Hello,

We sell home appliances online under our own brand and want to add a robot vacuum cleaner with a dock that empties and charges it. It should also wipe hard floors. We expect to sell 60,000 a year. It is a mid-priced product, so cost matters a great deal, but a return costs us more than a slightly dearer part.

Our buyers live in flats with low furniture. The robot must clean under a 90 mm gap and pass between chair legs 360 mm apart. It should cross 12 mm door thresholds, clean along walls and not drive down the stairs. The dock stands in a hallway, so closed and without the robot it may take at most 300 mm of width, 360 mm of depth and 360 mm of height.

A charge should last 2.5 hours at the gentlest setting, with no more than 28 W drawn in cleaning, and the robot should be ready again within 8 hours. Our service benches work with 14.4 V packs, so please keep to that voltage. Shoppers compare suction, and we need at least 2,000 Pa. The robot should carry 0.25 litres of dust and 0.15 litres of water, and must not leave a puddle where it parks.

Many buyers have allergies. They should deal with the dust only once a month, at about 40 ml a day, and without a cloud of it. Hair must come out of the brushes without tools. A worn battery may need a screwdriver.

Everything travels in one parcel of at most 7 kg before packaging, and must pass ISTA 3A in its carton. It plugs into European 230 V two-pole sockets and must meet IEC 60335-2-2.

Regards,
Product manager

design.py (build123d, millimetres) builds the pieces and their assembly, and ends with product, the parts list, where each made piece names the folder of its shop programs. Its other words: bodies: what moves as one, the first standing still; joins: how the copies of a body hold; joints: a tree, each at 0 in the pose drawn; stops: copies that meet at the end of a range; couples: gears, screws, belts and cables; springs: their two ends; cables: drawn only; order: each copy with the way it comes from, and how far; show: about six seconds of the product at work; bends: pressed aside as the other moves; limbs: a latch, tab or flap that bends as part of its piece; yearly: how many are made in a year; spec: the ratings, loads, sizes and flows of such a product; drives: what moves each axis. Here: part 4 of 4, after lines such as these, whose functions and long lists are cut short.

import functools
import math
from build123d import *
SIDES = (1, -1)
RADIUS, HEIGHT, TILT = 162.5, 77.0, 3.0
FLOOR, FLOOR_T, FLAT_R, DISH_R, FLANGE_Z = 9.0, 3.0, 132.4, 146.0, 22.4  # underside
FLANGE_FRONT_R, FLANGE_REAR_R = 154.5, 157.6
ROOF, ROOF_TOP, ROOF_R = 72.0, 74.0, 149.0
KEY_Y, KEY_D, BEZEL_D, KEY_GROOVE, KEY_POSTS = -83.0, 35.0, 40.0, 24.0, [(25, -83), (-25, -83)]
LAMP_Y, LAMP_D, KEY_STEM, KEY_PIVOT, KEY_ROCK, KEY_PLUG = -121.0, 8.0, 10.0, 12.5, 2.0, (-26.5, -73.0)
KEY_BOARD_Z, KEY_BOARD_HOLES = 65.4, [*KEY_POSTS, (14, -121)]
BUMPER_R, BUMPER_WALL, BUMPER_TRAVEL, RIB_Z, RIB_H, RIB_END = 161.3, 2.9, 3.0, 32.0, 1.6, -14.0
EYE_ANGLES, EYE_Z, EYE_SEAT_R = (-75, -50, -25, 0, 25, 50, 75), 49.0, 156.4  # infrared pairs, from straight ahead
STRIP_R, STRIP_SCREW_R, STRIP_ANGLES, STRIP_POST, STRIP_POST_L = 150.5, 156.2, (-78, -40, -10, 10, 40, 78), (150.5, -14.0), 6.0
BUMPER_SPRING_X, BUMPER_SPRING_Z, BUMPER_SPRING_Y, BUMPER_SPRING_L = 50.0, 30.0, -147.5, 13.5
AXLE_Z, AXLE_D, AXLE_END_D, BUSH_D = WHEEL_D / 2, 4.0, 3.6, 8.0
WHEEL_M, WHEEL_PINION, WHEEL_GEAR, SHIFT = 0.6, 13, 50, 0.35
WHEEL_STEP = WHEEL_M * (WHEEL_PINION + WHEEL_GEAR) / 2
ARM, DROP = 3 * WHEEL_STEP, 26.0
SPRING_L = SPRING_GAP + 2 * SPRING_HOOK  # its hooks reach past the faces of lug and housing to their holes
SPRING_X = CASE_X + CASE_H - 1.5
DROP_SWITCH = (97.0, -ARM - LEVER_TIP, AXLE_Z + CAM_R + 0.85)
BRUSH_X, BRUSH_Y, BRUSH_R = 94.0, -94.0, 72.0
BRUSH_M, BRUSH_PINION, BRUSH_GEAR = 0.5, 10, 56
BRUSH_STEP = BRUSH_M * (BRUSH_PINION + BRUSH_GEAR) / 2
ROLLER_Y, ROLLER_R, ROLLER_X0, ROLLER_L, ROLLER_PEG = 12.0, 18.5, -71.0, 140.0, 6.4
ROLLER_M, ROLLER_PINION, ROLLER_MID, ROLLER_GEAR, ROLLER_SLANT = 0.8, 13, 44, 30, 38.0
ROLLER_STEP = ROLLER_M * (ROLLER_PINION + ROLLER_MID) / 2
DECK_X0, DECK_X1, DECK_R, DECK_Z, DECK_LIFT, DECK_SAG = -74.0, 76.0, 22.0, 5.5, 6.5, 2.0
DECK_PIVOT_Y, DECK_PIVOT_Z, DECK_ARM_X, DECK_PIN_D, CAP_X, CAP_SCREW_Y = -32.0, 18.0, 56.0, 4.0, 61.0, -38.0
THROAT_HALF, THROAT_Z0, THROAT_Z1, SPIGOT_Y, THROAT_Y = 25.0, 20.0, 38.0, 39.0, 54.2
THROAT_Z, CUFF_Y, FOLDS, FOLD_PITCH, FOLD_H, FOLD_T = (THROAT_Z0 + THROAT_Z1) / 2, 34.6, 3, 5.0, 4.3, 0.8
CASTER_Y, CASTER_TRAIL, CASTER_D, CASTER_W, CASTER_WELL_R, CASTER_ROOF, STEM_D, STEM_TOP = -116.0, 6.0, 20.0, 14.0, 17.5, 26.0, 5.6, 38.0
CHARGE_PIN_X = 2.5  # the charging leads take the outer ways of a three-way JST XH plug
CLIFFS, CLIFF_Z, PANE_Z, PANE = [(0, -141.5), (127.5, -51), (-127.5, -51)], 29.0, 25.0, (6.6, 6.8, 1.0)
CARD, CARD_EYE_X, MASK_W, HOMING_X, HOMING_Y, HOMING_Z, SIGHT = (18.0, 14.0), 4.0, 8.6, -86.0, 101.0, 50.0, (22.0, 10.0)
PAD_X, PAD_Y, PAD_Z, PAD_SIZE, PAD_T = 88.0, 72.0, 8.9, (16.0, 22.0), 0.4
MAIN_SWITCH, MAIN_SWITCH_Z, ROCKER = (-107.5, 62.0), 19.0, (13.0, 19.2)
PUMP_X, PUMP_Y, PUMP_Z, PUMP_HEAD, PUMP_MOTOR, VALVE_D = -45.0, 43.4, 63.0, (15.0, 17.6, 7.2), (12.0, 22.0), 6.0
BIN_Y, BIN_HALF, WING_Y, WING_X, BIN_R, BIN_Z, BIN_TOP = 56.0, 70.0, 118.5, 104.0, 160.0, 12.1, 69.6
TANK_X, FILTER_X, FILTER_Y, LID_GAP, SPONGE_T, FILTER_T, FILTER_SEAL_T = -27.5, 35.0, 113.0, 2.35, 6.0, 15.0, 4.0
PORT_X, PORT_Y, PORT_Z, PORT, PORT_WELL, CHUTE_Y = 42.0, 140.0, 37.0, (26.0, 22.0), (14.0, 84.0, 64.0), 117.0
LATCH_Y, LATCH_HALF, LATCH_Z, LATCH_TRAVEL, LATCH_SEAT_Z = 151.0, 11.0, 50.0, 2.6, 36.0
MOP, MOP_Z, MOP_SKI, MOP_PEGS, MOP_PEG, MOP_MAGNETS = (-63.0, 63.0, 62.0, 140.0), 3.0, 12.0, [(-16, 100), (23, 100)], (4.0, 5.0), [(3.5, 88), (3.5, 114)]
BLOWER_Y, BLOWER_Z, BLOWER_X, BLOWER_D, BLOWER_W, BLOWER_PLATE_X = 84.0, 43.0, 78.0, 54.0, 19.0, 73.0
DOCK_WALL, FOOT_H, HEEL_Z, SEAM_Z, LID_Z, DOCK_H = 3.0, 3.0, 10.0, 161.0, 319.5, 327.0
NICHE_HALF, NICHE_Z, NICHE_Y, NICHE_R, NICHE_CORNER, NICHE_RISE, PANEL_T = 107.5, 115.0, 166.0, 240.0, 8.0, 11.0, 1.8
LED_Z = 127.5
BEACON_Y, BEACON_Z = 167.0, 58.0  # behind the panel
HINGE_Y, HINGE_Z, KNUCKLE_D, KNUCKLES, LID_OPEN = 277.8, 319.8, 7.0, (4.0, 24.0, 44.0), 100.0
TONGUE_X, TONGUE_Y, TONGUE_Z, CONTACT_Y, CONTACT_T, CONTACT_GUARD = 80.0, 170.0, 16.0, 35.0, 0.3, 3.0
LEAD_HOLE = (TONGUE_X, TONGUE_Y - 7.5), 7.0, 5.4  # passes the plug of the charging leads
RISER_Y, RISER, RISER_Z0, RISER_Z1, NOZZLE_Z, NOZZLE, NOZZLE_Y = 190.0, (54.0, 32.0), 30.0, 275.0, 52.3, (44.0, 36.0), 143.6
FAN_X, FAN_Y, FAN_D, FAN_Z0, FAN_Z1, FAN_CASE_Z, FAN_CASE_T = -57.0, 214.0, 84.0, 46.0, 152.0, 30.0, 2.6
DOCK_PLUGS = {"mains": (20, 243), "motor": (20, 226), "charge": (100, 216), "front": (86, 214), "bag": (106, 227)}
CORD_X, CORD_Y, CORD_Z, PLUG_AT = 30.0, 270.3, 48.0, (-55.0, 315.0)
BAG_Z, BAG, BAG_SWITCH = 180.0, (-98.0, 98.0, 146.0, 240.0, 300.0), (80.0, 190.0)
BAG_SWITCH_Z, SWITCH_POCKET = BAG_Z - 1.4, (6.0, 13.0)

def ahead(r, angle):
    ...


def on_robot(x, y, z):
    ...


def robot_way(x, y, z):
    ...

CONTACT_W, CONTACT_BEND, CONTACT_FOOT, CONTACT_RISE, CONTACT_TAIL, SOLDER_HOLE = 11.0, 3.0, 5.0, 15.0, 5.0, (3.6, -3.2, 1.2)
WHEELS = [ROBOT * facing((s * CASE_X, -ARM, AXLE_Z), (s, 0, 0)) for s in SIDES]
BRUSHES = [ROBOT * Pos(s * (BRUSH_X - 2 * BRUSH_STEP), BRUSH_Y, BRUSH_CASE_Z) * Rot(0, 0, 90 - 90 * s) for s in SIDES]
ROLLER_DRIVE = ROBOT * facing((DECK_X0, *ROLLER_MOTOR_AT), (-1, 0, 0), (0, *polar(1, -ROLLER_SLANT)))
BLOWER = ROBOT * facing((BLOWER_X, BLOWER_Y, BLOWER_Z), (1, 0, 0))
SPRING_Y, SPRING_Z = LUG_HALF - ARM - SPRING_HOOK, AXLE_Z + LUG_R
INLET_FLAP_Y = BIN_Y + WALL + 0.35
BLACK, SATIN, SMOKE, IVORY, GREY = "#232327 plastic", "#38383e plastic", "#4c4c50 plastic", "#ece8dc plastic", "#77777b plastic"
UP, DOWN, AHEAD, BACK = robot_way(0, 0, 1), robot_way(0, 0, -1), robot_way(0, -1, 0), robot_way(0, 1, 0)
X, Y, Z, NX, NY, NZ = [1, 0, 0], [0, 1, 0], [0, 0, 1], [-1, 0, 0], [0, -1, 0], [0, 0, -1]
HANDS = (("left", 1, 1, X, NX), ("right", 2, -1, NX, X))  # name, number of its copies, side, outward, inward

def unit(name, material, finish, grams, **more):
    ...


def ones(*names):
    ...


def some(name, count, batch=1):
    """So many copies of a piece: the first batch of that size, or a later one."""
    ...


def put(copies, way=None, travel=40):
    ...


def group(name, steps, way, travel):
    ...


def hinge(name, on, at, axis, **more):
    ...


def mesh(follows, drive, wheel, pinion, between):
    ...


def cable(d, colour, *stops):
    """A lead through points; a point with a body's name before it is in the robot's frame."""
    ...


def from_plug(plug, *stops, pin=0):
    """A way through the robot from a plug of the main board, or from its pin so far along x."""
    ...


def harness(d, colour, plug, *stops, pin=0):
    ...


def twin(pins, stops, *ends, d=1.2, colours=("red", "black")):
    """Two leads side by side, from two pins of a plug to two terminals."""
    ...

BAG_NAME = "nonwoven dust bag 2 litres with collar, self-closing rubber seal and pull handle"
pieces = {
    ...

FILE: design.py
    "Dust bag": unit(BAG_NAME, "fabric", "white fabric", 27), "Bag seal": unit(BAG_NAME, "rubber", "grey rubber", 6),
    **{name: {"bought": "MAGNET 6x2"} for name in ("Lid magnet", "Rim magnet", "Bin magnet", "Mop magnet")},
    "Fine filter": unit("pleated HEPA filter cartridge 52 x 55 x 15", "card", "white paper", 9),
    # All six tufts are alike; the two that the floor bends up are drawn bent
    **{name: unit("nylon bristle tuft 3 x 2.4 x 60", "PA6", BLACK, 0.3, flexible=True) for name in ("Bristle tuft", "Bent bristle tuft")},
    "Bristle strip": unit("nylon strip brush 14 x 2, 138 long", "PA6", BLACK, 2.5, flexible=True),
    "Wick": unit("felt wick 6 x 10", "felt", "white felt", 0.1), "Hook tape": unit("self-adhesive hook tape 110 x 7", "PA6", BLACK, 0.5),
    "Air pump": unit("micro diaphragm air pump 12 V 0.6 W, 0.3 l/min, 30 kPa", "PBT-GF30", IVORY, 12), "Tank valve": unit("silicone duckbill valve grommet for a 6 mm hole, 2 mm panel", "silicone", "grey rubber", 0.2),
}
for piece_name, entry in pieces.items():
    if "folder" in entry:
        entry["folder"] = entry["folder"] or piece_name.lower().replace(" ", "_")

bodies = {
    "dock": ["Dock lower shell-1"],
    "lid": ones("Dock lid", "Lid magnet"),
    "bag": ones("Dust bag", "Bag seal"),
    "dock blower": ["Dock blower rotor-1"],
    "robot": [*ones("Chassis", "Upper shell", "Top plate", "Glass film", "Key", "Light guide", "Key board", "Main board", "Battery", "Battery door", "Main switch", "Homing board", "Air pump", "Left wheel housing", "Right wheel housing",
                    "Throat", "Throat seal", "Blower plate", "Blower", "Exhaust duct"),
              *(copy for name, count in (("Shell screw", 8), ("Key board screw", 3), ("Main board screw", 4), ("Door screw", 2), ("Charging pad", 2), ("Drop sensor window", 6), ("Drop sensor board", 3), ("Bumper spring", 2),
                                         ("Bumper sensor", 2), ("Sensor screw", 2), ("Suspension spring", 2), ("Housing screw", 6), ("Wheel drop switch", 2), ("Wheel drop switch lever", 2), ("Brush gear case", 2), ("Brush gear cover", 2),
                                         ("Brush drive screw", 6), ("Brush motor", 2), ("Brush motor screw, locking patch", 4), ("Brush gear pin", 2), ("Pivot cap", 2), ("Pivot screw", 2), ("Blower seal", 2), ("Blower grommet", 3),
                                         ("Blower washer", 3), ("Blower screw", 3)) for copy in some(name, count))],
    "bumper": [*ones("Bumper", "Bumper window", "Bumper strip"), *some("Obstacle board", len(EYE_ANGLES)), *some("Strip screw", len(STRIP_ANGLES))],
    "caster swivel": ones("Caster fork", "Caster axle", "Caster washer", "Caster screw"),
    "caster roller": ["Caster roller-1"],
    "brush deck": [*ones("Brush deck", "Roller guard", "Guard lip", "Roller gear case", "Roller bush", "Roller gear cover", "Roller motor", "Roller gear pin", "Roller end cap"), *some("Roller case screw", 3), *some("Roller motor screw, locking patch", 2)],
    # The drive gear turns with the roller, and stays in its case when the roller is taken out
    "roller": [*ones("Roller core", "Roller drive gear", "Roller journal"), *some("Roller blade", 2), *some("Bristle strip", 2)],
    "roller gear": ["Roller gear-1"],
    "roller rotor": ones("Roller motor rotor", "Roller pinion"),
    "blower": ["Blower rotor-1"],
    "bin": [*ones("Bin", "Bin cover", "Bin lid", "Bin lid seal", "Tank plug", "Latch spring", "Emptying flap", "Inlet flap", "Tank valve", "Filter screen", "Filter sponge", "Fine filter", "Filter seal"), *some("Wick", 2), *some("Bin magnet", 2)],
    "mop": ["Mop plate-1", *some("Mop magnet", 2), *some("Hook tape", 2)],
    "mop cloth": ["Mop cloth-1"],
    "latch": ["Bin latch-1"],
}

TRIP = 280.0
CLIMB = [(4.0, 0.5), (12.0, 0.7)]  # way and pitch as its wheels climb out of their dips
OUT = {"drive.slide": TRIP}
joints = [
    hinge("lid", "dock", (0, HINGE_Y, HINGE_Z), NX, range=[0, LID_OPEN], holds_by="hand"),
    # The bag's rubber seal grips the riser, and its weight keeps it on the ribs
    {"name": "bag", "type": "slide", "on": "dock", "moves": "bag", "at": [PORT_X, RISER_Y, BAG_Z], "axis": Z, "range": [0, 150], "comes_out": True, "holds_by": "hand", "after": {"lid": LID_OPEN}},
    hinge("dock blower", "dock", (FAN_X, FAN_Y, FAN_Z0 + 10), Z),
    # The robot roams freely on its wheels; this joint is only its straight trip down the ramp and back
    {"name": "drive", "type": "turn-slide", "on": "dock", "moves": "robot", "at": [0, CASTER_Y + CASTER_TRAIL, CASTER_D / 2], "axis": NY, "about": X,
     "range": {"slide": [0, TRIP], "turn": [-TILT, CLIMB[-1][1]]}, "loose": True, "after": OUT},
    # A knock from one side also swings the bumper a little, and trips that side's sensor alone
    {"name": "bumper", "type": "slide", "on": "robot", "moves": "bumper", "at": on_robot(0, -FLANGE_FRONT_R, FLANGE_Z), "axis": BACK, "range": [0, BUMPER_TRAVEL]},
    hinge("caster swivel", "robot", on_robot(0, CASTER_Y, CASTER_ROOF + 6), UP),
    hinge("caster roller", "caster swivel", on_robot(0, CASTER_Y + CASTER_TRAIL, CASTER_D / 2), X),
    hinge("brush deck", "robot", on_robot(0, DECK_PIVOT_Y, DECK_PIVOT_Z), X, range=[-DECK_SAG, DECK_LIFT], holds_by="load", lifted=True, after=OUT),  # it floats: the floor carries it on its skids
    hinge("roller", "brush deck", on_robot(0, ROLLER_Y, ROLLER_R), X),
    hinge("roller gear", "brush deck", (ROLLER_DRIVE * Pos(ROLLER_STEP, 0, 8)).position, X),
    hinge("roller rotor", "brush deck", ROLLER_DRIVE.position, X),
    hinge("blower", "robot", (BLOWER * Pos(0, 0, BLOWER_W)).position, X),
    {"name": "bin", "type": "slide", "on": "robot", "moves": "bin", "at": on_robot(0, BLOWER_Y, BIN_Z), "axis": BACK, "range": [0, 110], "comes_out": True, "after": {**OUT, "latch": LATCH_TRAVEL}},
    {"name": "latch", "type": "slide", "on": "bin", "moves": "latch", "at": on_robot(0, LATCH_Y, LATCH_Z + 10), "axis": DOWN, "range": [0, LATCH_TRAVEL]},
    # The holder sticks to the bin by its magnets, and the cloth to the holder by its hook tapes
    {"name": "mop", "type": "slide", "on": "bin", "moves": "mop", "at": on_robot(*MOP_PEGS[0], BIN_Z), "axis": DOWN, "range": [0, 20], "loose": True, "after": OUT},
    {"name": "mop cloth", "type": "slide", "on": "mop", "moves": "mop cloth", "at": on_robot(0, MOP_PEGS[0][1], MOP_Z), "axis": DOWN, "range": [0, 10], "loose": True, "after": OUT},
]
stops = [{"joint": "lid", "at": 0, "between": ones("Dock lid", "Lid seal")}, {"joint": "lid", "at": LID_OPEN, "between": ones("Dock lid", "Dock upper shell")},
         {"joint": "bag", "at": 0, "between": ones("Dust bag", "Dock upper shell")},
         {"joint": "bumper", "at": 0, "between": ones("Bumper strip", "Chassis")}, {"joint": "bumper", "at": BUMPER_TRAVEL, "between": ones("Bumper strip", "Chassis")},
         {"joint": "brush deck", "at": -DECK_SAG, "between": ones("Brush deck", "Chassis")}, {"joint": "brush deck", "at": DECK_LIFT, "between": ones("Brush deck", "Upper shell")},
         {"joint": "latch", "at": 0, "between": ones("Bin latch", "Bin cover")}, {"joint": "latch", "at": LATCH_TRAVEL, "between": ones("Bin latch", "Bin")}]
couples = [mesh("roller gear", "roller", ROLLER_GEAR, ROLLER_PINION, ones("Roller gear", "Roller drive gear")), mesh("roller rotor", "roller gear", ROLLER_MID, ROLLER_PINION, ones("Roller pinion", "Roller gear"))]
drives = [{"joint": "roller", "by": ones("Roller motor", "Roller motor rotor"), "rated": 0.05, "peak": 0.2, "speed": 6000},
          {"joint": "blower", "by": ones("Blower", "Blower rotor"), "rated": 0.005, "peak": 0.01, "speed": 150000},
          {"joint": "dock blower", "by": ones("Dock blower", "Dock blower rotor"), "rated": 0.15, "peak": 0.3, "speed": 180000}]
springs = [{"copy": "Latch spring-1", "from": ["bin", on_robot(0, LATCH_Y, LATCH_SEAT_Z)], "to": ["latch", on_robot(0, LATCH_Y, LATCH_Z)]}]
# The flaps are glued along their top strips only; the glass lies on elastic adhesive tape
joins = [
    *([*ones(a, b), how] for a, b, how in (
        ("Chamber rim", "Dock upper shell", "glue"), ("Lid seal", "Chamber rim", "glue"), ("Recess panel", "Dock lower shell", "glue"), ("Riser duct", "Dock lower shell", "glue"), ("Suction nozzle", "Riser duct", "glue"),
        ("Port seal", "Suction nozzle", "glue"), ("Inlet filter", "Dock upper shell", "press"), ("Exhaust filter", "Dock blower case", "press"), ("Bag switch", "Dock upper shell", "glue"),
        ("Beacon board", "Dock lower shell", "glue"), ("Dock lamp", "Dock lower shell", "glue"), ("Cord bush", "Dock lower shell", "snap"), ("Top plate", "Glass film", "glue"), ("Glass film", "Upper shell", "glue"), ("Light guide", "Upper shell", "glue"),
        ("Main switch", "Chassis", "snap"), ("Homing board", "Chassis", "glue"), ("Bumper window", "Bumper", "glue"), ("Caster axle", "Caster fork", "press"), ("Roller guard", "Brush deck", "snap"),
        ("Roller gear case", "Brush deck", "weld"), ("Roller bush", "Roller gear case", "press"), ("Roller gear pin", "Roller gear case", "press"), ("Roller pinion", "Roller motor rotor", "press"), ("Roller journal", "Roller core", "press"), ("Throat", "Chassis", "glue"),
        ("Exhaust duct", "Blower", "glue"), ("Bin cover", "Bin", "weld"), ("Bin lid seal", "Bin lid", "glue"), ("Bin lid", "Bin cover", "snap"),
        ("Filter seal", "Fine filter", "glue"), ("Throat seal", "Throat", "glue"), ("Guard lip", "Roller guard", "glue"), ("Riser seal", "Riser duct", "press"), ("Lid magnet", "Dock lid", "glue"), ("Rim magnet", "Chamber rim", "glue"),
        ("Tank plug", "Bin cover", "press"), ("Emptying flap", "Bin", "glue"), ("Inlet flap", "Bin", "glue"), ("Tank valve", "Bin", "press"))),
    *([copy, f"{on}-1", how] for name, count, on, how in (
        ("Hinge pin", 2, "Dock upper shell", "press"), ("Side strip", 2, "Dock lower shell", "glue"), ("Foot", 4, "Dock lower shell", "glue"), ("Charging pad", 2, "Chassis", "glue"), ("Drop sensor window", 6, "Chassis", "glue"),
        ("Obstacle board", len(EYE_ANGLES), "Bumper", "glue"), ("Roller blade", 2, "Roller core", "glue"), ("Bristle strip", 2, "Roller core", "glue"), ("Blower seal", 2, "Blower plate", "glue"), ("Wick", 2, "Bin", "press"),
        ("Drop sensor board", 3, "Chassis", "glue"), ("Bin magnet", 2, "Bin", "glue"), ("Mop magnet", 2, "Mop plate", "glue"), ("Hook tape", 2, "Mop plate", "glue"))
      for copy in some(name, count)),
]

# Supply rails and their loads
#   mains 230 V 3.6 A: cord, fuse F1 on the dock board, 16 A relay K1, varistor, dock blower (cut-out in the motor); the bag switch breaks the relay's coil
#   24 V 0.9 A: supply module on the dock board, relay coil; 19 V 0.6 A: dock contacts, charging pads, charger on the main board, which runs from the pads alone; 5 V 0.1 A: dock controller, lamp and the beacon's two beams
#   14.4 V 2 A, 5 A at the peak: battery, fuse, 10 A main switch on doubled pins; two H-bridges for the wheel motors, low-side switches with shunts for roller and side brushes, one for the air pump, the blower's own driver
#   3.3 V 0.4 A: step-down converter; controller, gyroscope, radio, key board, encoders, drop switches, bumper sensors, homing receivers and infrared boards, whose emitters alone are pulsed
BATTERY_LEAD = [(0, -41, 68), (4, -32, 58), (14, -31, 30), (18, -39, 20), (14, -44, 32), (3, -44, 44), (0, -49, 46.5)]  # its loop lets the pack out of its well to be unplugged
cables = [
    *twin([(5, 0), (-5, 0)], from_plug("battery", *BATTERY_LEAD), *([("robot", s * 4, -54, 46.5)] for s in SIDES), d=1.6, colours=("black", "red")),
    harness(1, "white", "battery", *((x, y + 1.5, z) for x, y, z in BATTERY_LEAD), (0, -54, 46.5)),

    *twin([(1.25, 0), (-1.25, 0)], from_plug("roller", (-26, -41, 68), (-24, -31, 61), (-26, -25, 52)), [("brush deck", -27, -15, 42), ("brush deck", -34.5, -11, 36.6)], [("brush deck", -34.5, -27.8, 49.6)], d=1.5),
    harness(2.5, "yellow", "blower", (38, -39, 68), (72, -8, 63), (83, 30, 63), (88, 47, 63), (104, 62, 59), (105, 80, 50), (101, 84, 46)),
    harness(1.5, "red", "charge", (14, -39, 67), (66, -2, 58), (84, 30, 50), (84, 43, 38), (85, 45.5, 27), (87, 52, 21), (88, 59.4, FLOOR + 4.5), pin=CHARGE_PIN_X),
    harness(1.5, "black", "charge", (8, -38, 69), (-60, 4, 66), (-82, 34, 56), (-84, 46, 38), (-86, 50, 22), (-88, 59.4, FLOOR + 4.5), pin=-CHARGE_PIN_X),
    *twin([(2.5, 0), (-2.5, 0)], from_plug("switch", (-16, -39, 67), (-62, -2, 63), (-83, 30, 62), (-88, 47, 59), (-104, 54, 52)), *([("robot", MAIN_SWITCH[0], MAIN_SWITCH[1] + y, MAIN_SWITCH_Z + 18.5)] for y in (-7, 0)), d=1.8),
    harness(1.8, "white", "homing", (-38, -40, 68), (-70, -8, 68), (-82, 30, 67), (-84, 60, 65), (HOMING_X, 88, 63), (HOMING_X, HOMING_Y - 2.8, HOMING_Z + 4)),
    *twin([(0.75, 0), (-0.75, 0)], from_plug("pump", (-38, -62, 69), (-42, -38, 69), (PUMP_X, 4, 66)), *([("robot", PUMP_X + s * 4, PUMP_Y - PUMP_MOTOR[1] - 1.8, PUMP_Z)] for s in SIDES), d=1),
    # The loops in the next two leads let the upper shell and the bumper lie beside the robot while they are plugged in
    harness(1.5, "white", "keys", (-42, -52, 69), (-42, -30, 70), (-34, 6, 68), (-22, 14, 66), (-14, 4, 68), (-26, -30, 70), (-40, -62, 69.5), (-37, -73, 65.5), (*KEY_PLUG, 63.8)),
    harness(2.2, "white", "bumper", (58, -113, 68), (68, -119, 67), (86, -110, 66), (104, -92, 64), (112, -88, 56), (106, -97, 49), (86, -115, 50), (66, -130, 50), ("bumper", *ahead(EYE_SEAT_R - 4.6, 25), EYE_Z)),
    harness(1.5, "white", "front cliff", (-55, -114, 68), (-49, -125, 58), (-44, -140, 48), (-20, -142, 41), (*CLIFFS[0], CLIFF_Z + 4.5)),
    *(cable(1, colour, *(("bumper", *ahead(EYE_SEAT_R - depth, a + (b - a) * t + 0.4 * s), EYE_Z + rise * s) for depth, t, rise in ((4.6, 0, 0), (6, 0.25, 0.6), (6, 0.75, 0.6), (4.6, 1, 0))))
      for a, b in zip(EYE_ANGLES, EYE_ANGLES[1:]) for s, colour in zip(SIDES, ("red", "black"))),
    cable(5, "black", (*DOCK_PLUGS["mains"], 26), (24, 245, 42), (CORD_X, 258, CORD_Z), (CORD_X, 263, CORD_Z), (CORD_X, 274, CORD_Z), (CORD_X, 279, CORD_Z), (24, 304, 28), (0, PLUG_AT[1], 7), (PLUG_AT[0] + 24, PLUG_AT[1], 7)),
    *twin([(0, -4), (0, 4)], [(*DOCK_PLUGS["motor"], 24), (10, 225, 31), (-10, 210, 20), (-27, 199, 23), (-29.3, 198, 31), (-29.3, 198, 37), (-29.3, 198, 44)], [(-29.2, 201, 63.5)], [(-31, 197.5, 63.5)], d=2, colours=("brown", "blue")),
    cable(2, "white", (DOCK_PLUGS["front"][0] - 1.5, DOCK_PLUGS["front"][1], 22), (70, 216, 50), (6, 212, 84), (0, 184, 112), (-30, 160, 120), (-72, 158, 120), (HOMING_X, 166, 100), (HOMING_X, BEACON_Y + 2.8, BEACON_Z + 4)),
    *twin([(1.5, 0), (3, 0)], [(*DOCK_PLUGS["front"], 22), (72, 219, 54), (6, 213, 92), (1, 178, 118), (0, 148, 126)], *([(s * 1.25, 119.6, LED_Z)] for s in SIDES)),
    *twin([(0, -0.75), (0, 0.75)], [(*DOCK_PLUGS["bag"], 22), (102, 224, 70), (100, 222, 125), (104, 212, 138), (108, 204, 122), (106, 200, 70), (99, 196, 56), (90, 194, 70), (*BAG_SWITCH, 150)],
          *([(BAG_SWITCH[0], BAG_SWITCH[1] + y, BAG_SWITCH_Z - 10)] for y in (-5, 0))),  # its loop lets the upper shell stand beside the lower one
]
wheel_steps, brush_steps = [], []
for hand, n, s, out, inward in HANDS:
    own = lambda *names: [f"{name}-{n}" for name in names]
    case, housing, arm, wheel, brush = f"{hand.title()} wheel case-1", f"{hand.title()} wheel housing-1", f"{hand} suspension", f"{hand} wheel", f"{hand} side brush"
    gears, pins, bushes, tufts = some("Wheel gear", 2, n), some("Wheel gear pin", 2, n), some("Axle bush", 2, n), [*some("Bristle tuft", 2, n), *own("Bent bristle tuft")]
    bodies |= {
        arm: [case, *own("Wheel case cover", "Wheel motor"), *pins, *bushes, *some("Wheel case screw", 4, n), *some("Wheel motor screw, locking patch", 2, n)],
        wheel: own("Axle", "Axle gear", "Wheel hub", "Tyre"), f"{wheel} gear 2": gears[1:], f"{wheel} gear 1": gears[:1], f"{wheel} rotor": own("Wheel motor rotor", "Wheel pinion"),
        brush: [*own("Brush spindle", "Side brush"), *tufts], f"{brush} gear": own("Brush gear"), f"{brush} rotor": own("Brush motor rotor", "Brush pinion"),
    }
    along = lambda k: (WHEELS[n - 1] * Pos(k * WHEEL_STEP, 0, 6)).position
    joints += [hinge(arm, "robot", along(0), NX, range=[0, DROP], lifted=True, after=OUT), *(hinge(name, arm, along(k), X) for k, name in ((3, wheel), (2, f"{wheel} gear 2"), (1, f"{wheel} gear 1"), (0, f"{wheel} rotor"))),
               *(hinge(name, "robot", (BRUSHES[n - 1] * Pos(k * BRUSH_STEP, 0, 3)).position, UP) for k, name in ((2, brush), (1, f"{brush} gear"), (0, f"{brush} rotor")))]
    stops += [{"joint": arm, "at": 0, "between": [case, housing]}, {"joint": arm, "at": DROP, "between": [case, "Chassis-1"]}]
    couples += [mesh(f"{wheel} gear 2", wheel, WHEEL_GEAR, WHEEL_PINION, [gears[1], *own("Axle gear")]), mesh(f"{wheel} gear 1", f"{wheel} gear 2", WHEEL_GEAR, WHEEL_PINION, gears),
                mesh(f"{wheel} rotor", f"{wheel} gear 1", WHEEL_GEAR, WHEEL_PINION, [*own("Wheel pinion"), gears[0]]),
                mesh(f"{brush} gear", brush, BRUSH_GEAR, BRUSH_PINION, own("Brush gear", "Brush spindle")), mesh(f"{brush} rotor", f"{brush} gear", BRUSH_GEAR, BRUSH_PINION, own("Brush pinion", "Brush gear"))]
    drives += [{"joint": wheel, "by": own("Wheel motor", "Wheel motor rotor"), "rated": 0.2, "peak": 0.4, "speed": 480}, {"joint": brush, "by": own("Brush motor", "Brush motor rotor"), "rated": 0.03, "peak": 0.1, "speed": 900}]
    springs += [{"copy": f"Suspension spring-{n}", "from": [arm, on_robot(s * SPRING_X, SPRING_Y, SPRING_Z)], "to": ["robot", on_robot(s * SPRING_X, SPRING_Y + SPRING_L, SPRING_Z)]},
                {"copy": f"Bumper spring-{n}", "from": ["bumper", on_robot(s * BUMPER_SPRING_X, BUMPER_SPRING_Y, BUMPER_SPRING_Z)], "to": ["robot", on_robot(s * BUMPER_SPRING_X, BUMPER_SPRING_Y + BUMPER_SPRING_L, BUMPER_SPRING_Z)]}]
    joins += [*([copy, case, "press"] for copy in (*pins, bushes[0])), [bushes[1], *own("Wheel case cover"), "press"], [*own("Wheel drop switch"), housing, "glue"], *([copy, *own("Side brush"), "glue"] for copy in tufts),
              *([*own(a, b), "press"] for a, b in (("Wheel pinion", "Wheel motor rotor"), ("Axle gear", "Axle"), ("Wheel hub", "Axle"), ("Brush pinion", "Brush motor rotor"),
                                                   ("Brush gear pin", "Brush gear case"))), [*own("Side brush", "Brush spindle"), "snap"], [*own("Tyre", "Wheel hub"), "overmould"]]
    lead, tags = (LEAD_HOLE[0][0] + s, LEAD_HOLE[0][1]), [[("robot", s * 70.2, BRUSH_Y, 54.5)], [("robot", s * 66, -89, 54.8), ("robot", s * 52.2, BRUSH_Y, 54)]]
    cables += [
        *twin([(0, 6), (0, 4)], from_plug(wheel, (s * 61, -52, 68.5), (s * 68, -54, 61), (s * 62, -ARM, 50)), *([(arm, s * 55, way * 9.2 - ARM, 41), (arm, s * 60.5, way * 9.2 - ARM, AXLE_Z)] for way in SIDES)),
        harness(1.8, "grey", wheel, (s * 62, -50, 68.5), (s * 68, -47, 61), (s * 62, -50, 51), (arm, s * 57, -ARM, AXLE_Z + 9.2)),
        *twin([(0, -6), (0, -4)], from_plug(wheel, (s * 63, -60, 69.5), (s * 78, -63, 68), (s * 88, -63.5, 65)), *([("robot", s * DROP_SWITCH[0], DROP_SWITCH[1] + y, DROP_SWITCH[2] + 10)] for y in (-5, 0)), d=1),
        *twin([(0, -s), (0, s)], from_plug(brush, (s * 62, -70, 68), (s * 70, -80, 65)), *tags[::s]),  # the right motor's poles are swapped, so that both brushes sweep inward
        harness(1.5, "white", f"{hand} bumper", (s * 63, -84, 69), (s * 78, -105, 61), (s * 81, -122, 44), (s * 74.5, -128.5, 34)),
        harness(1.5, "white", f"{hand} cliff", (s * 64, -94, 69.5), (s * 104, -84, 66), (s * 116.5, -70, 64), (s * 121, -56, 52), (s * CLIFFS[1][0], CLIFFS[1][1], CLIFF_Z + 4.5)),
        cable(1.5, "red" if s > 0 else "black", (DOCK_PLUGS["charge"][0] - s, DOCK_PLUGS["charge"][1], 22), (92 + s, 200, 38), (83 + s, 172, 36), (*lead, 28), (*lead, 20), (*lead, 12), (lead[0], 158, 7.5),
              *([(81, 140, 6)] if s > 0 else [(70, 143, 6), (40, 140, 6), (-55, 140, 6), (-76, 124, 5.5)]), (s * 81, 60, 2.5), (s * 82, 30, 1.4), (s * PAD_X, CONTACT_Y - 11.2, 2), (s * PAD_X, CONTACT_Y - 11.2, 7.2),
              (s * PAD_X + 2, CONTACT_Y - 7.6, 9.4), (s * PAD_X + SOLDER_HOLE[0], CONTACT_Y + SOLDER_HOLE[1], 8.2)),
    ]
    wheel_steps += [
        *group(f"{hand} wheel module", [
            put(case), put([bushes[0], *pins], out), put(own("Wheel motor", "Wheel motor rotor"), inward), put(some("Wheel motor screw, locking patch", 2, n), out), put(own("Wheel pinion"), out), put(gears[0], out), put(gears[1], out),
            *group(f"{hand} axle", [put(own("Axle")), put(own("Axle gear"), inward)], out, 40), *group(f"{hand} cover", [put(own("Wheel case cover")), put(bushes[1], inward)], out, 40),
            put(some("Wheel case screw", 4, n), out), *group(f"{hand} tyre", [put(own("Wheel hub")), put(own("Tyre"), out)], out, 40)], UP, 90),
        *group(f"{hand} housing", [put(housing), put(own("Wheel drop switch", "Wheel drop switch lever"), DOWN, 50)], UP, 60), put(some("Housing screw", 3, n), UP, 60), put(own("Suspension spring"), UP)]
    brush_steps += [
        *group(f"{hand} brush drive", [
            put(own("Brush gear case")), put(own("Brush gear pin", "Brush spindle"), UP), put(own("Brush gear"), UP),
            *group(f"{hand} brush motor", [put(own("Brush gear cover")), put(own("Brush motor", "Brush motor rotor"), UP), put([*some("Brush motor screw, locking patch", 2, n), *own("Brush pinion")], DOWN)], UP, 30)], UP, 80),
        put(some("Brush drive screw", 3, n), UP, 50), *group(f"{hand} brush", [put(own("Side brush")), put(tufts, UP, 15)], DOWN, 20)]

robot_steps = [
    put("Chassis-1"), put([*some("Charging pad", 2), "Main switch-1"], DOWN, 25), put(some("Drop sensor window", 6), UP, 60), put(some("Drop sensor board", 3), UP, 60), put("Homing board-1", UP),
    *group("caster", [put("Caster fork-1"), put("Caster roller-1", DOWN), put("Caster axle-1", X)], DOWN, 45), put("Caster washer-1", UP), put("Caster screw-1", UP),
    *group("deck", [put("Brush deck-1"), *group("roller drive", [
        put("Roller gear case-1"), put("Roller bush-1", NX), put(ones("Roller motor", "Roller motor rotor"), X), put([*some("Roller motor screw, locking patch", 2), *ones("Roller pinion", "Roller gear pin", "Roller drive gear")], NX), put("Roller gear-1", NX),
        put("Roller gear cover-1", NX), put(some("Roller case screw", 3), NX)], NX, 60), put("Throat-1", BACK, 25)], UP, 80),
    put(some("Pivot cap", 2), AHEAD, 12), put(some("Pivot screw", 2), UP, 60), put("Throat seal-1", BACK, 20), put("Air pump-1", UP), *wheel_steps, *brush_steps,
    *group("blower unit", [put("Blower plate-1"), put("Blower seal-1", X), put("Blower seal-2", NX),
                           *group("blower", [put(ones("Blower", "Blower rotor")), put(some("Blower grommet", 3), NX, 10)], X, 20), put(some("Blower washer", 3), X), put(some("Blower screw", 3), X), put("Exhaust duct-1", X)], UP, 70),
    put([*some("Bumper sensor", 2), *some("Bumper spring", 2)], UP, 50), put(some("Sensor screw", 2), UP, 50), put("Main board-1", UP), put(some("Main board screw", 4), UP),
    *group("bin", [put("Bin-1"), put("Inlet flap-1", UP, 70), put("Tank valve-1", AHEAD, 15), put(ones("Filter screen", "Latch spring"), UP, 70), *group("filter", [put("Fine filter-1"), put("Filter seal-1", X, 10)], UP, 70),
                   put(ones("Filter sponge", "Bin latch"), UP, 70), put("Bin cover-1", UP), *group("bin lid", [put("Bin lid-1"), put("Bin lid seal-1", UP, 10)], UP, 30), put("Tank plug-1", UP),
                   put("Emptying flap-1", BACK), put([*some("Wick", 2), *some("Bin magnet", 2)], DOWN),
                   *group("mop", [put("Mop plate-1"), put(some("Mop magnet", 2), UP, 15), put(some("Hook tape", 2), DOWN, 15), put("Mop cloth-1", DOWN, 15)], DOWN, 25)], BACK, 120),
    *group("top", [put("Upper shell-1"), put(ones("Key", "Light guide"), DOWN, 60), put("Key board-1", DOWN, 60), put(some("Key board screw", 3), DOWN, 60),
                   *group("glass", [put("Top plate-1"), put("Glass film-1", DOWN, 15)], UP, 40)], UP, 70),
    put(some("Shell screw", 8), DOWN, 70),
    *group("bumper", [put("Bumper-1"), put("Bumper window-1", AHEAD, 160), *(put(copy, robot_way(*ahead(-1, a), 0), 30) for copy, a in zip(some("Obstacle board", len(EYE_ANGLES)), EYE_ANGLES))], AHEAD, 175), put("Bumper strip-1", DOWN, 30), put(some("Strip screw", len(STRIP_ANGLES)), DOWN, 30),
    put("Battery-1", DOWN, 55), put("Battery door-1", DOWN, 20), put(some("Door screw", 2), DOWN, 20),
    {"group": "roller", "steps": [put("Roller core-1"), put([*some("Roller blade", 2), *some("Bristle strip", 2)], X, 145), put("Roller journal-1", X), put("Roller end cap-1", X)]},
    {"put": ["@roller"], "path": [[4.4, 0, 0], [45 * v for v in DOWN]]}, *group("guard", [put("Roller guard-1"), put("Guard lip-1", AHEAD, 15)], DOWN, 30),
]
order = [
    put("Dock lower shell-1"), put(some("Foot", 4), NZ, 10), put("Side strip-1", X), put("Side strip-2", NX), put("Recess panel-1", NY, 70), put("Cord bush-1", Y, 20), put("Mains plug-1", Y), put("Dock lamp-1", Y, 20), put("Beacon board-1", Z, 120),
    put("Dock board-1", Z, 160), put(some("Dock board screw", 4), Z, 160), put("Riser duct-1", Z, 140), put("Suction nozzle-1", NY, 70), put("Port seal-1", NY, 50),
    put("Dock blower case-1", Z, 140), put(some("Dock blower screw", 3), Z, 140), put("Exhaust filter-1", Z, 140), put("Motor cup-1", Z, 140), put(ones("Dock blower", "Dock blower rotor"), Z, 130), put("Motor collar-1", Z),
    *group("ramp", [put("Ramp-1"), put(some("Dock contact", 2), UP), put(some("Contact screw", 2), UP)], NY, 90), put(some("Ramp screw", 2), NZ, 25),
    *group("bag chamber", [put("Dock upper shell-1"), put(ones("Bag switch", "Bag switch lever"), Z, 170)], Z, 130),
    put(some("Tower screw", 3), NZ, 170), put(ones("Inlet filter", "Riser seal"), Z, 170), put("Chamber rim-1", Z), put(ones("Lid seal", "Rim magnet"), Z), put(ones("Dust bag", "Bag seal"), Z, 150),
    *group("lid", [put("Dock lid-1"), put("Lid magnet-1", NZ, 15)], Z, 40),
    put("Hinge pin-1", X), put("Hinge pin-2", NX),
    *group("robot", robot_steps, NY, 330),
]


def cleaning(way, pitch=None):
    """The robot's axes after a trip of that length."""
    roll = math.degrees(way / AXLE_Z)
    return {"drive.slide": way, "drive.turn": pitch or -TILT * way / TRIP, "left wheel": roll, "right wheel": roll, "caster roller": math.degrees(2 * way / CASTER_D)}


def sweeping(turns):
    return {"left side brush": -360 * turns, "right side brush": 360 * turns, "roller": 1440 * turns, "blower": 2880 * turns}


product = {
    "name": "Robot vacuum cleaner with self-emptying dock",
    "yearly": 60000,
    "pieces": pieces, "bodies": bodies, "joins": joins, "joints": joints, "stops": stops, "couples": couples, "drives": drives, "springs": springs, "cables": cables, "order": order,
    "bends": [ones("Throat", "Brush deck"), ones("Bag switch lever", "Dust bag"), ones("Wheel drop switch lever", "Left wheel case"), ["Wheel drop switch lever-2", "Right wheel case-1"],
              *([contact, pad] for contact, pad in zip(some("Dock contact", 2), some("Charging pad", 2)))],
    "limbs": [{"name": "emptying flap", "of": "Emptying flap-1", "box": [[-PORT[0], -PORT[1], -1], [PORT[0], PORT[1] / 2, 2]], "at": on_robot(PORT_X, PORT_Y + 1.1, PORT_Z + PORT[1] / 2), "axis": X, "range": [0, 60]},
              {"name": "inlet flap", "of": "Inlet flap-1", "box": [[-THROAT_HALF - 1, THROAT_Z0 - THROAT_Z - 1, -1], [THROAT_HALF + 1, THROAT_Z1 - THROAT_Z, 2]], "at": on_robot(0, INLET_FLAP_Y + 0.8, THROAT_Z1), "axis": X, "range": [0, 70]},
              # The key rocks forward onto the start switch and back onto the home switch; its range takes in the switches' own travel
              {"name": "key", "of": "Key-1", "box": [[-KEY_D / 2 - 0.3, -KEY_D / 2 - 1, KEY_BOARD_Z], [KEY_D / 2 + 0.3, KEY_D / 2 + 1, HEIGHT + 1]], "at": on_robot(0, KEY_Y, ROOF - 1.1), "axis": X, "range": [-KEY_ROCK, KEY_ROCK]}],
    "show": [
        *({"move": cleaning(*step), "seconds": 0.1, "steady": True} for step in CLIMB),
        {"move": cleaning(TRIP / 4), "seconds": 0.4, "steady": True},
        {"move": {**cleaning(TRIP), **sweeping(3), "inlet flap": 60}, "seconds": 1.5, "steady": True},
        {"move": {"bumper": BUMPER_TRAVEL, "brush deck": DECK_LIFT / 2, **sweeping(3.5)}, "seconds": 0.35},
        {"move": {"bumper": 0, "brush deck": 0, "caster swivel": 180, **sweeping(4)}, "seconds": 0.35},
        {"move": {**cleaning(TRIP / 4), **sweeping(6)}, "seconds": 1.35, "steady": True},
        {"move": cleaning(*CLIMB[1]), "seconds": 0.4, "steady": True},
        *({"move": move, "seconds": 0.1, "steady": True} for move in (cleaning(*CLIMB[0]), cleaning(0))),
        {"move": {"dock blower": 3600, "emptying flap": 55}, "seconds": 0.6},
        {"move": {"lid": LID_OPEN, "emptying flap": 0, "inlet flap": 0}, "seconds": 1},
    ],
    "spec": {"grams": 6000, "size": [2 * RADIUS, None, DOCK_H], "volts": 14.4, "watts": 28, "run_hours": 2.5,
             "flows": [{"of": "air", "in": on_robot(0, SPIGOT_Y - 3, 29), "out": on_robot(FILTER_X - 6, BLOWER_Y, BLOWER_Z), "open": {"inlet flap": 70}, "bore": 12},
                       {"of": "air", "in": [PORT_X, NICHE_Y - 10, NOZZLE_Z], "out": [PORT_X, RISER_Y, RISER_Z1 - 3], "bore": 20}]},
}
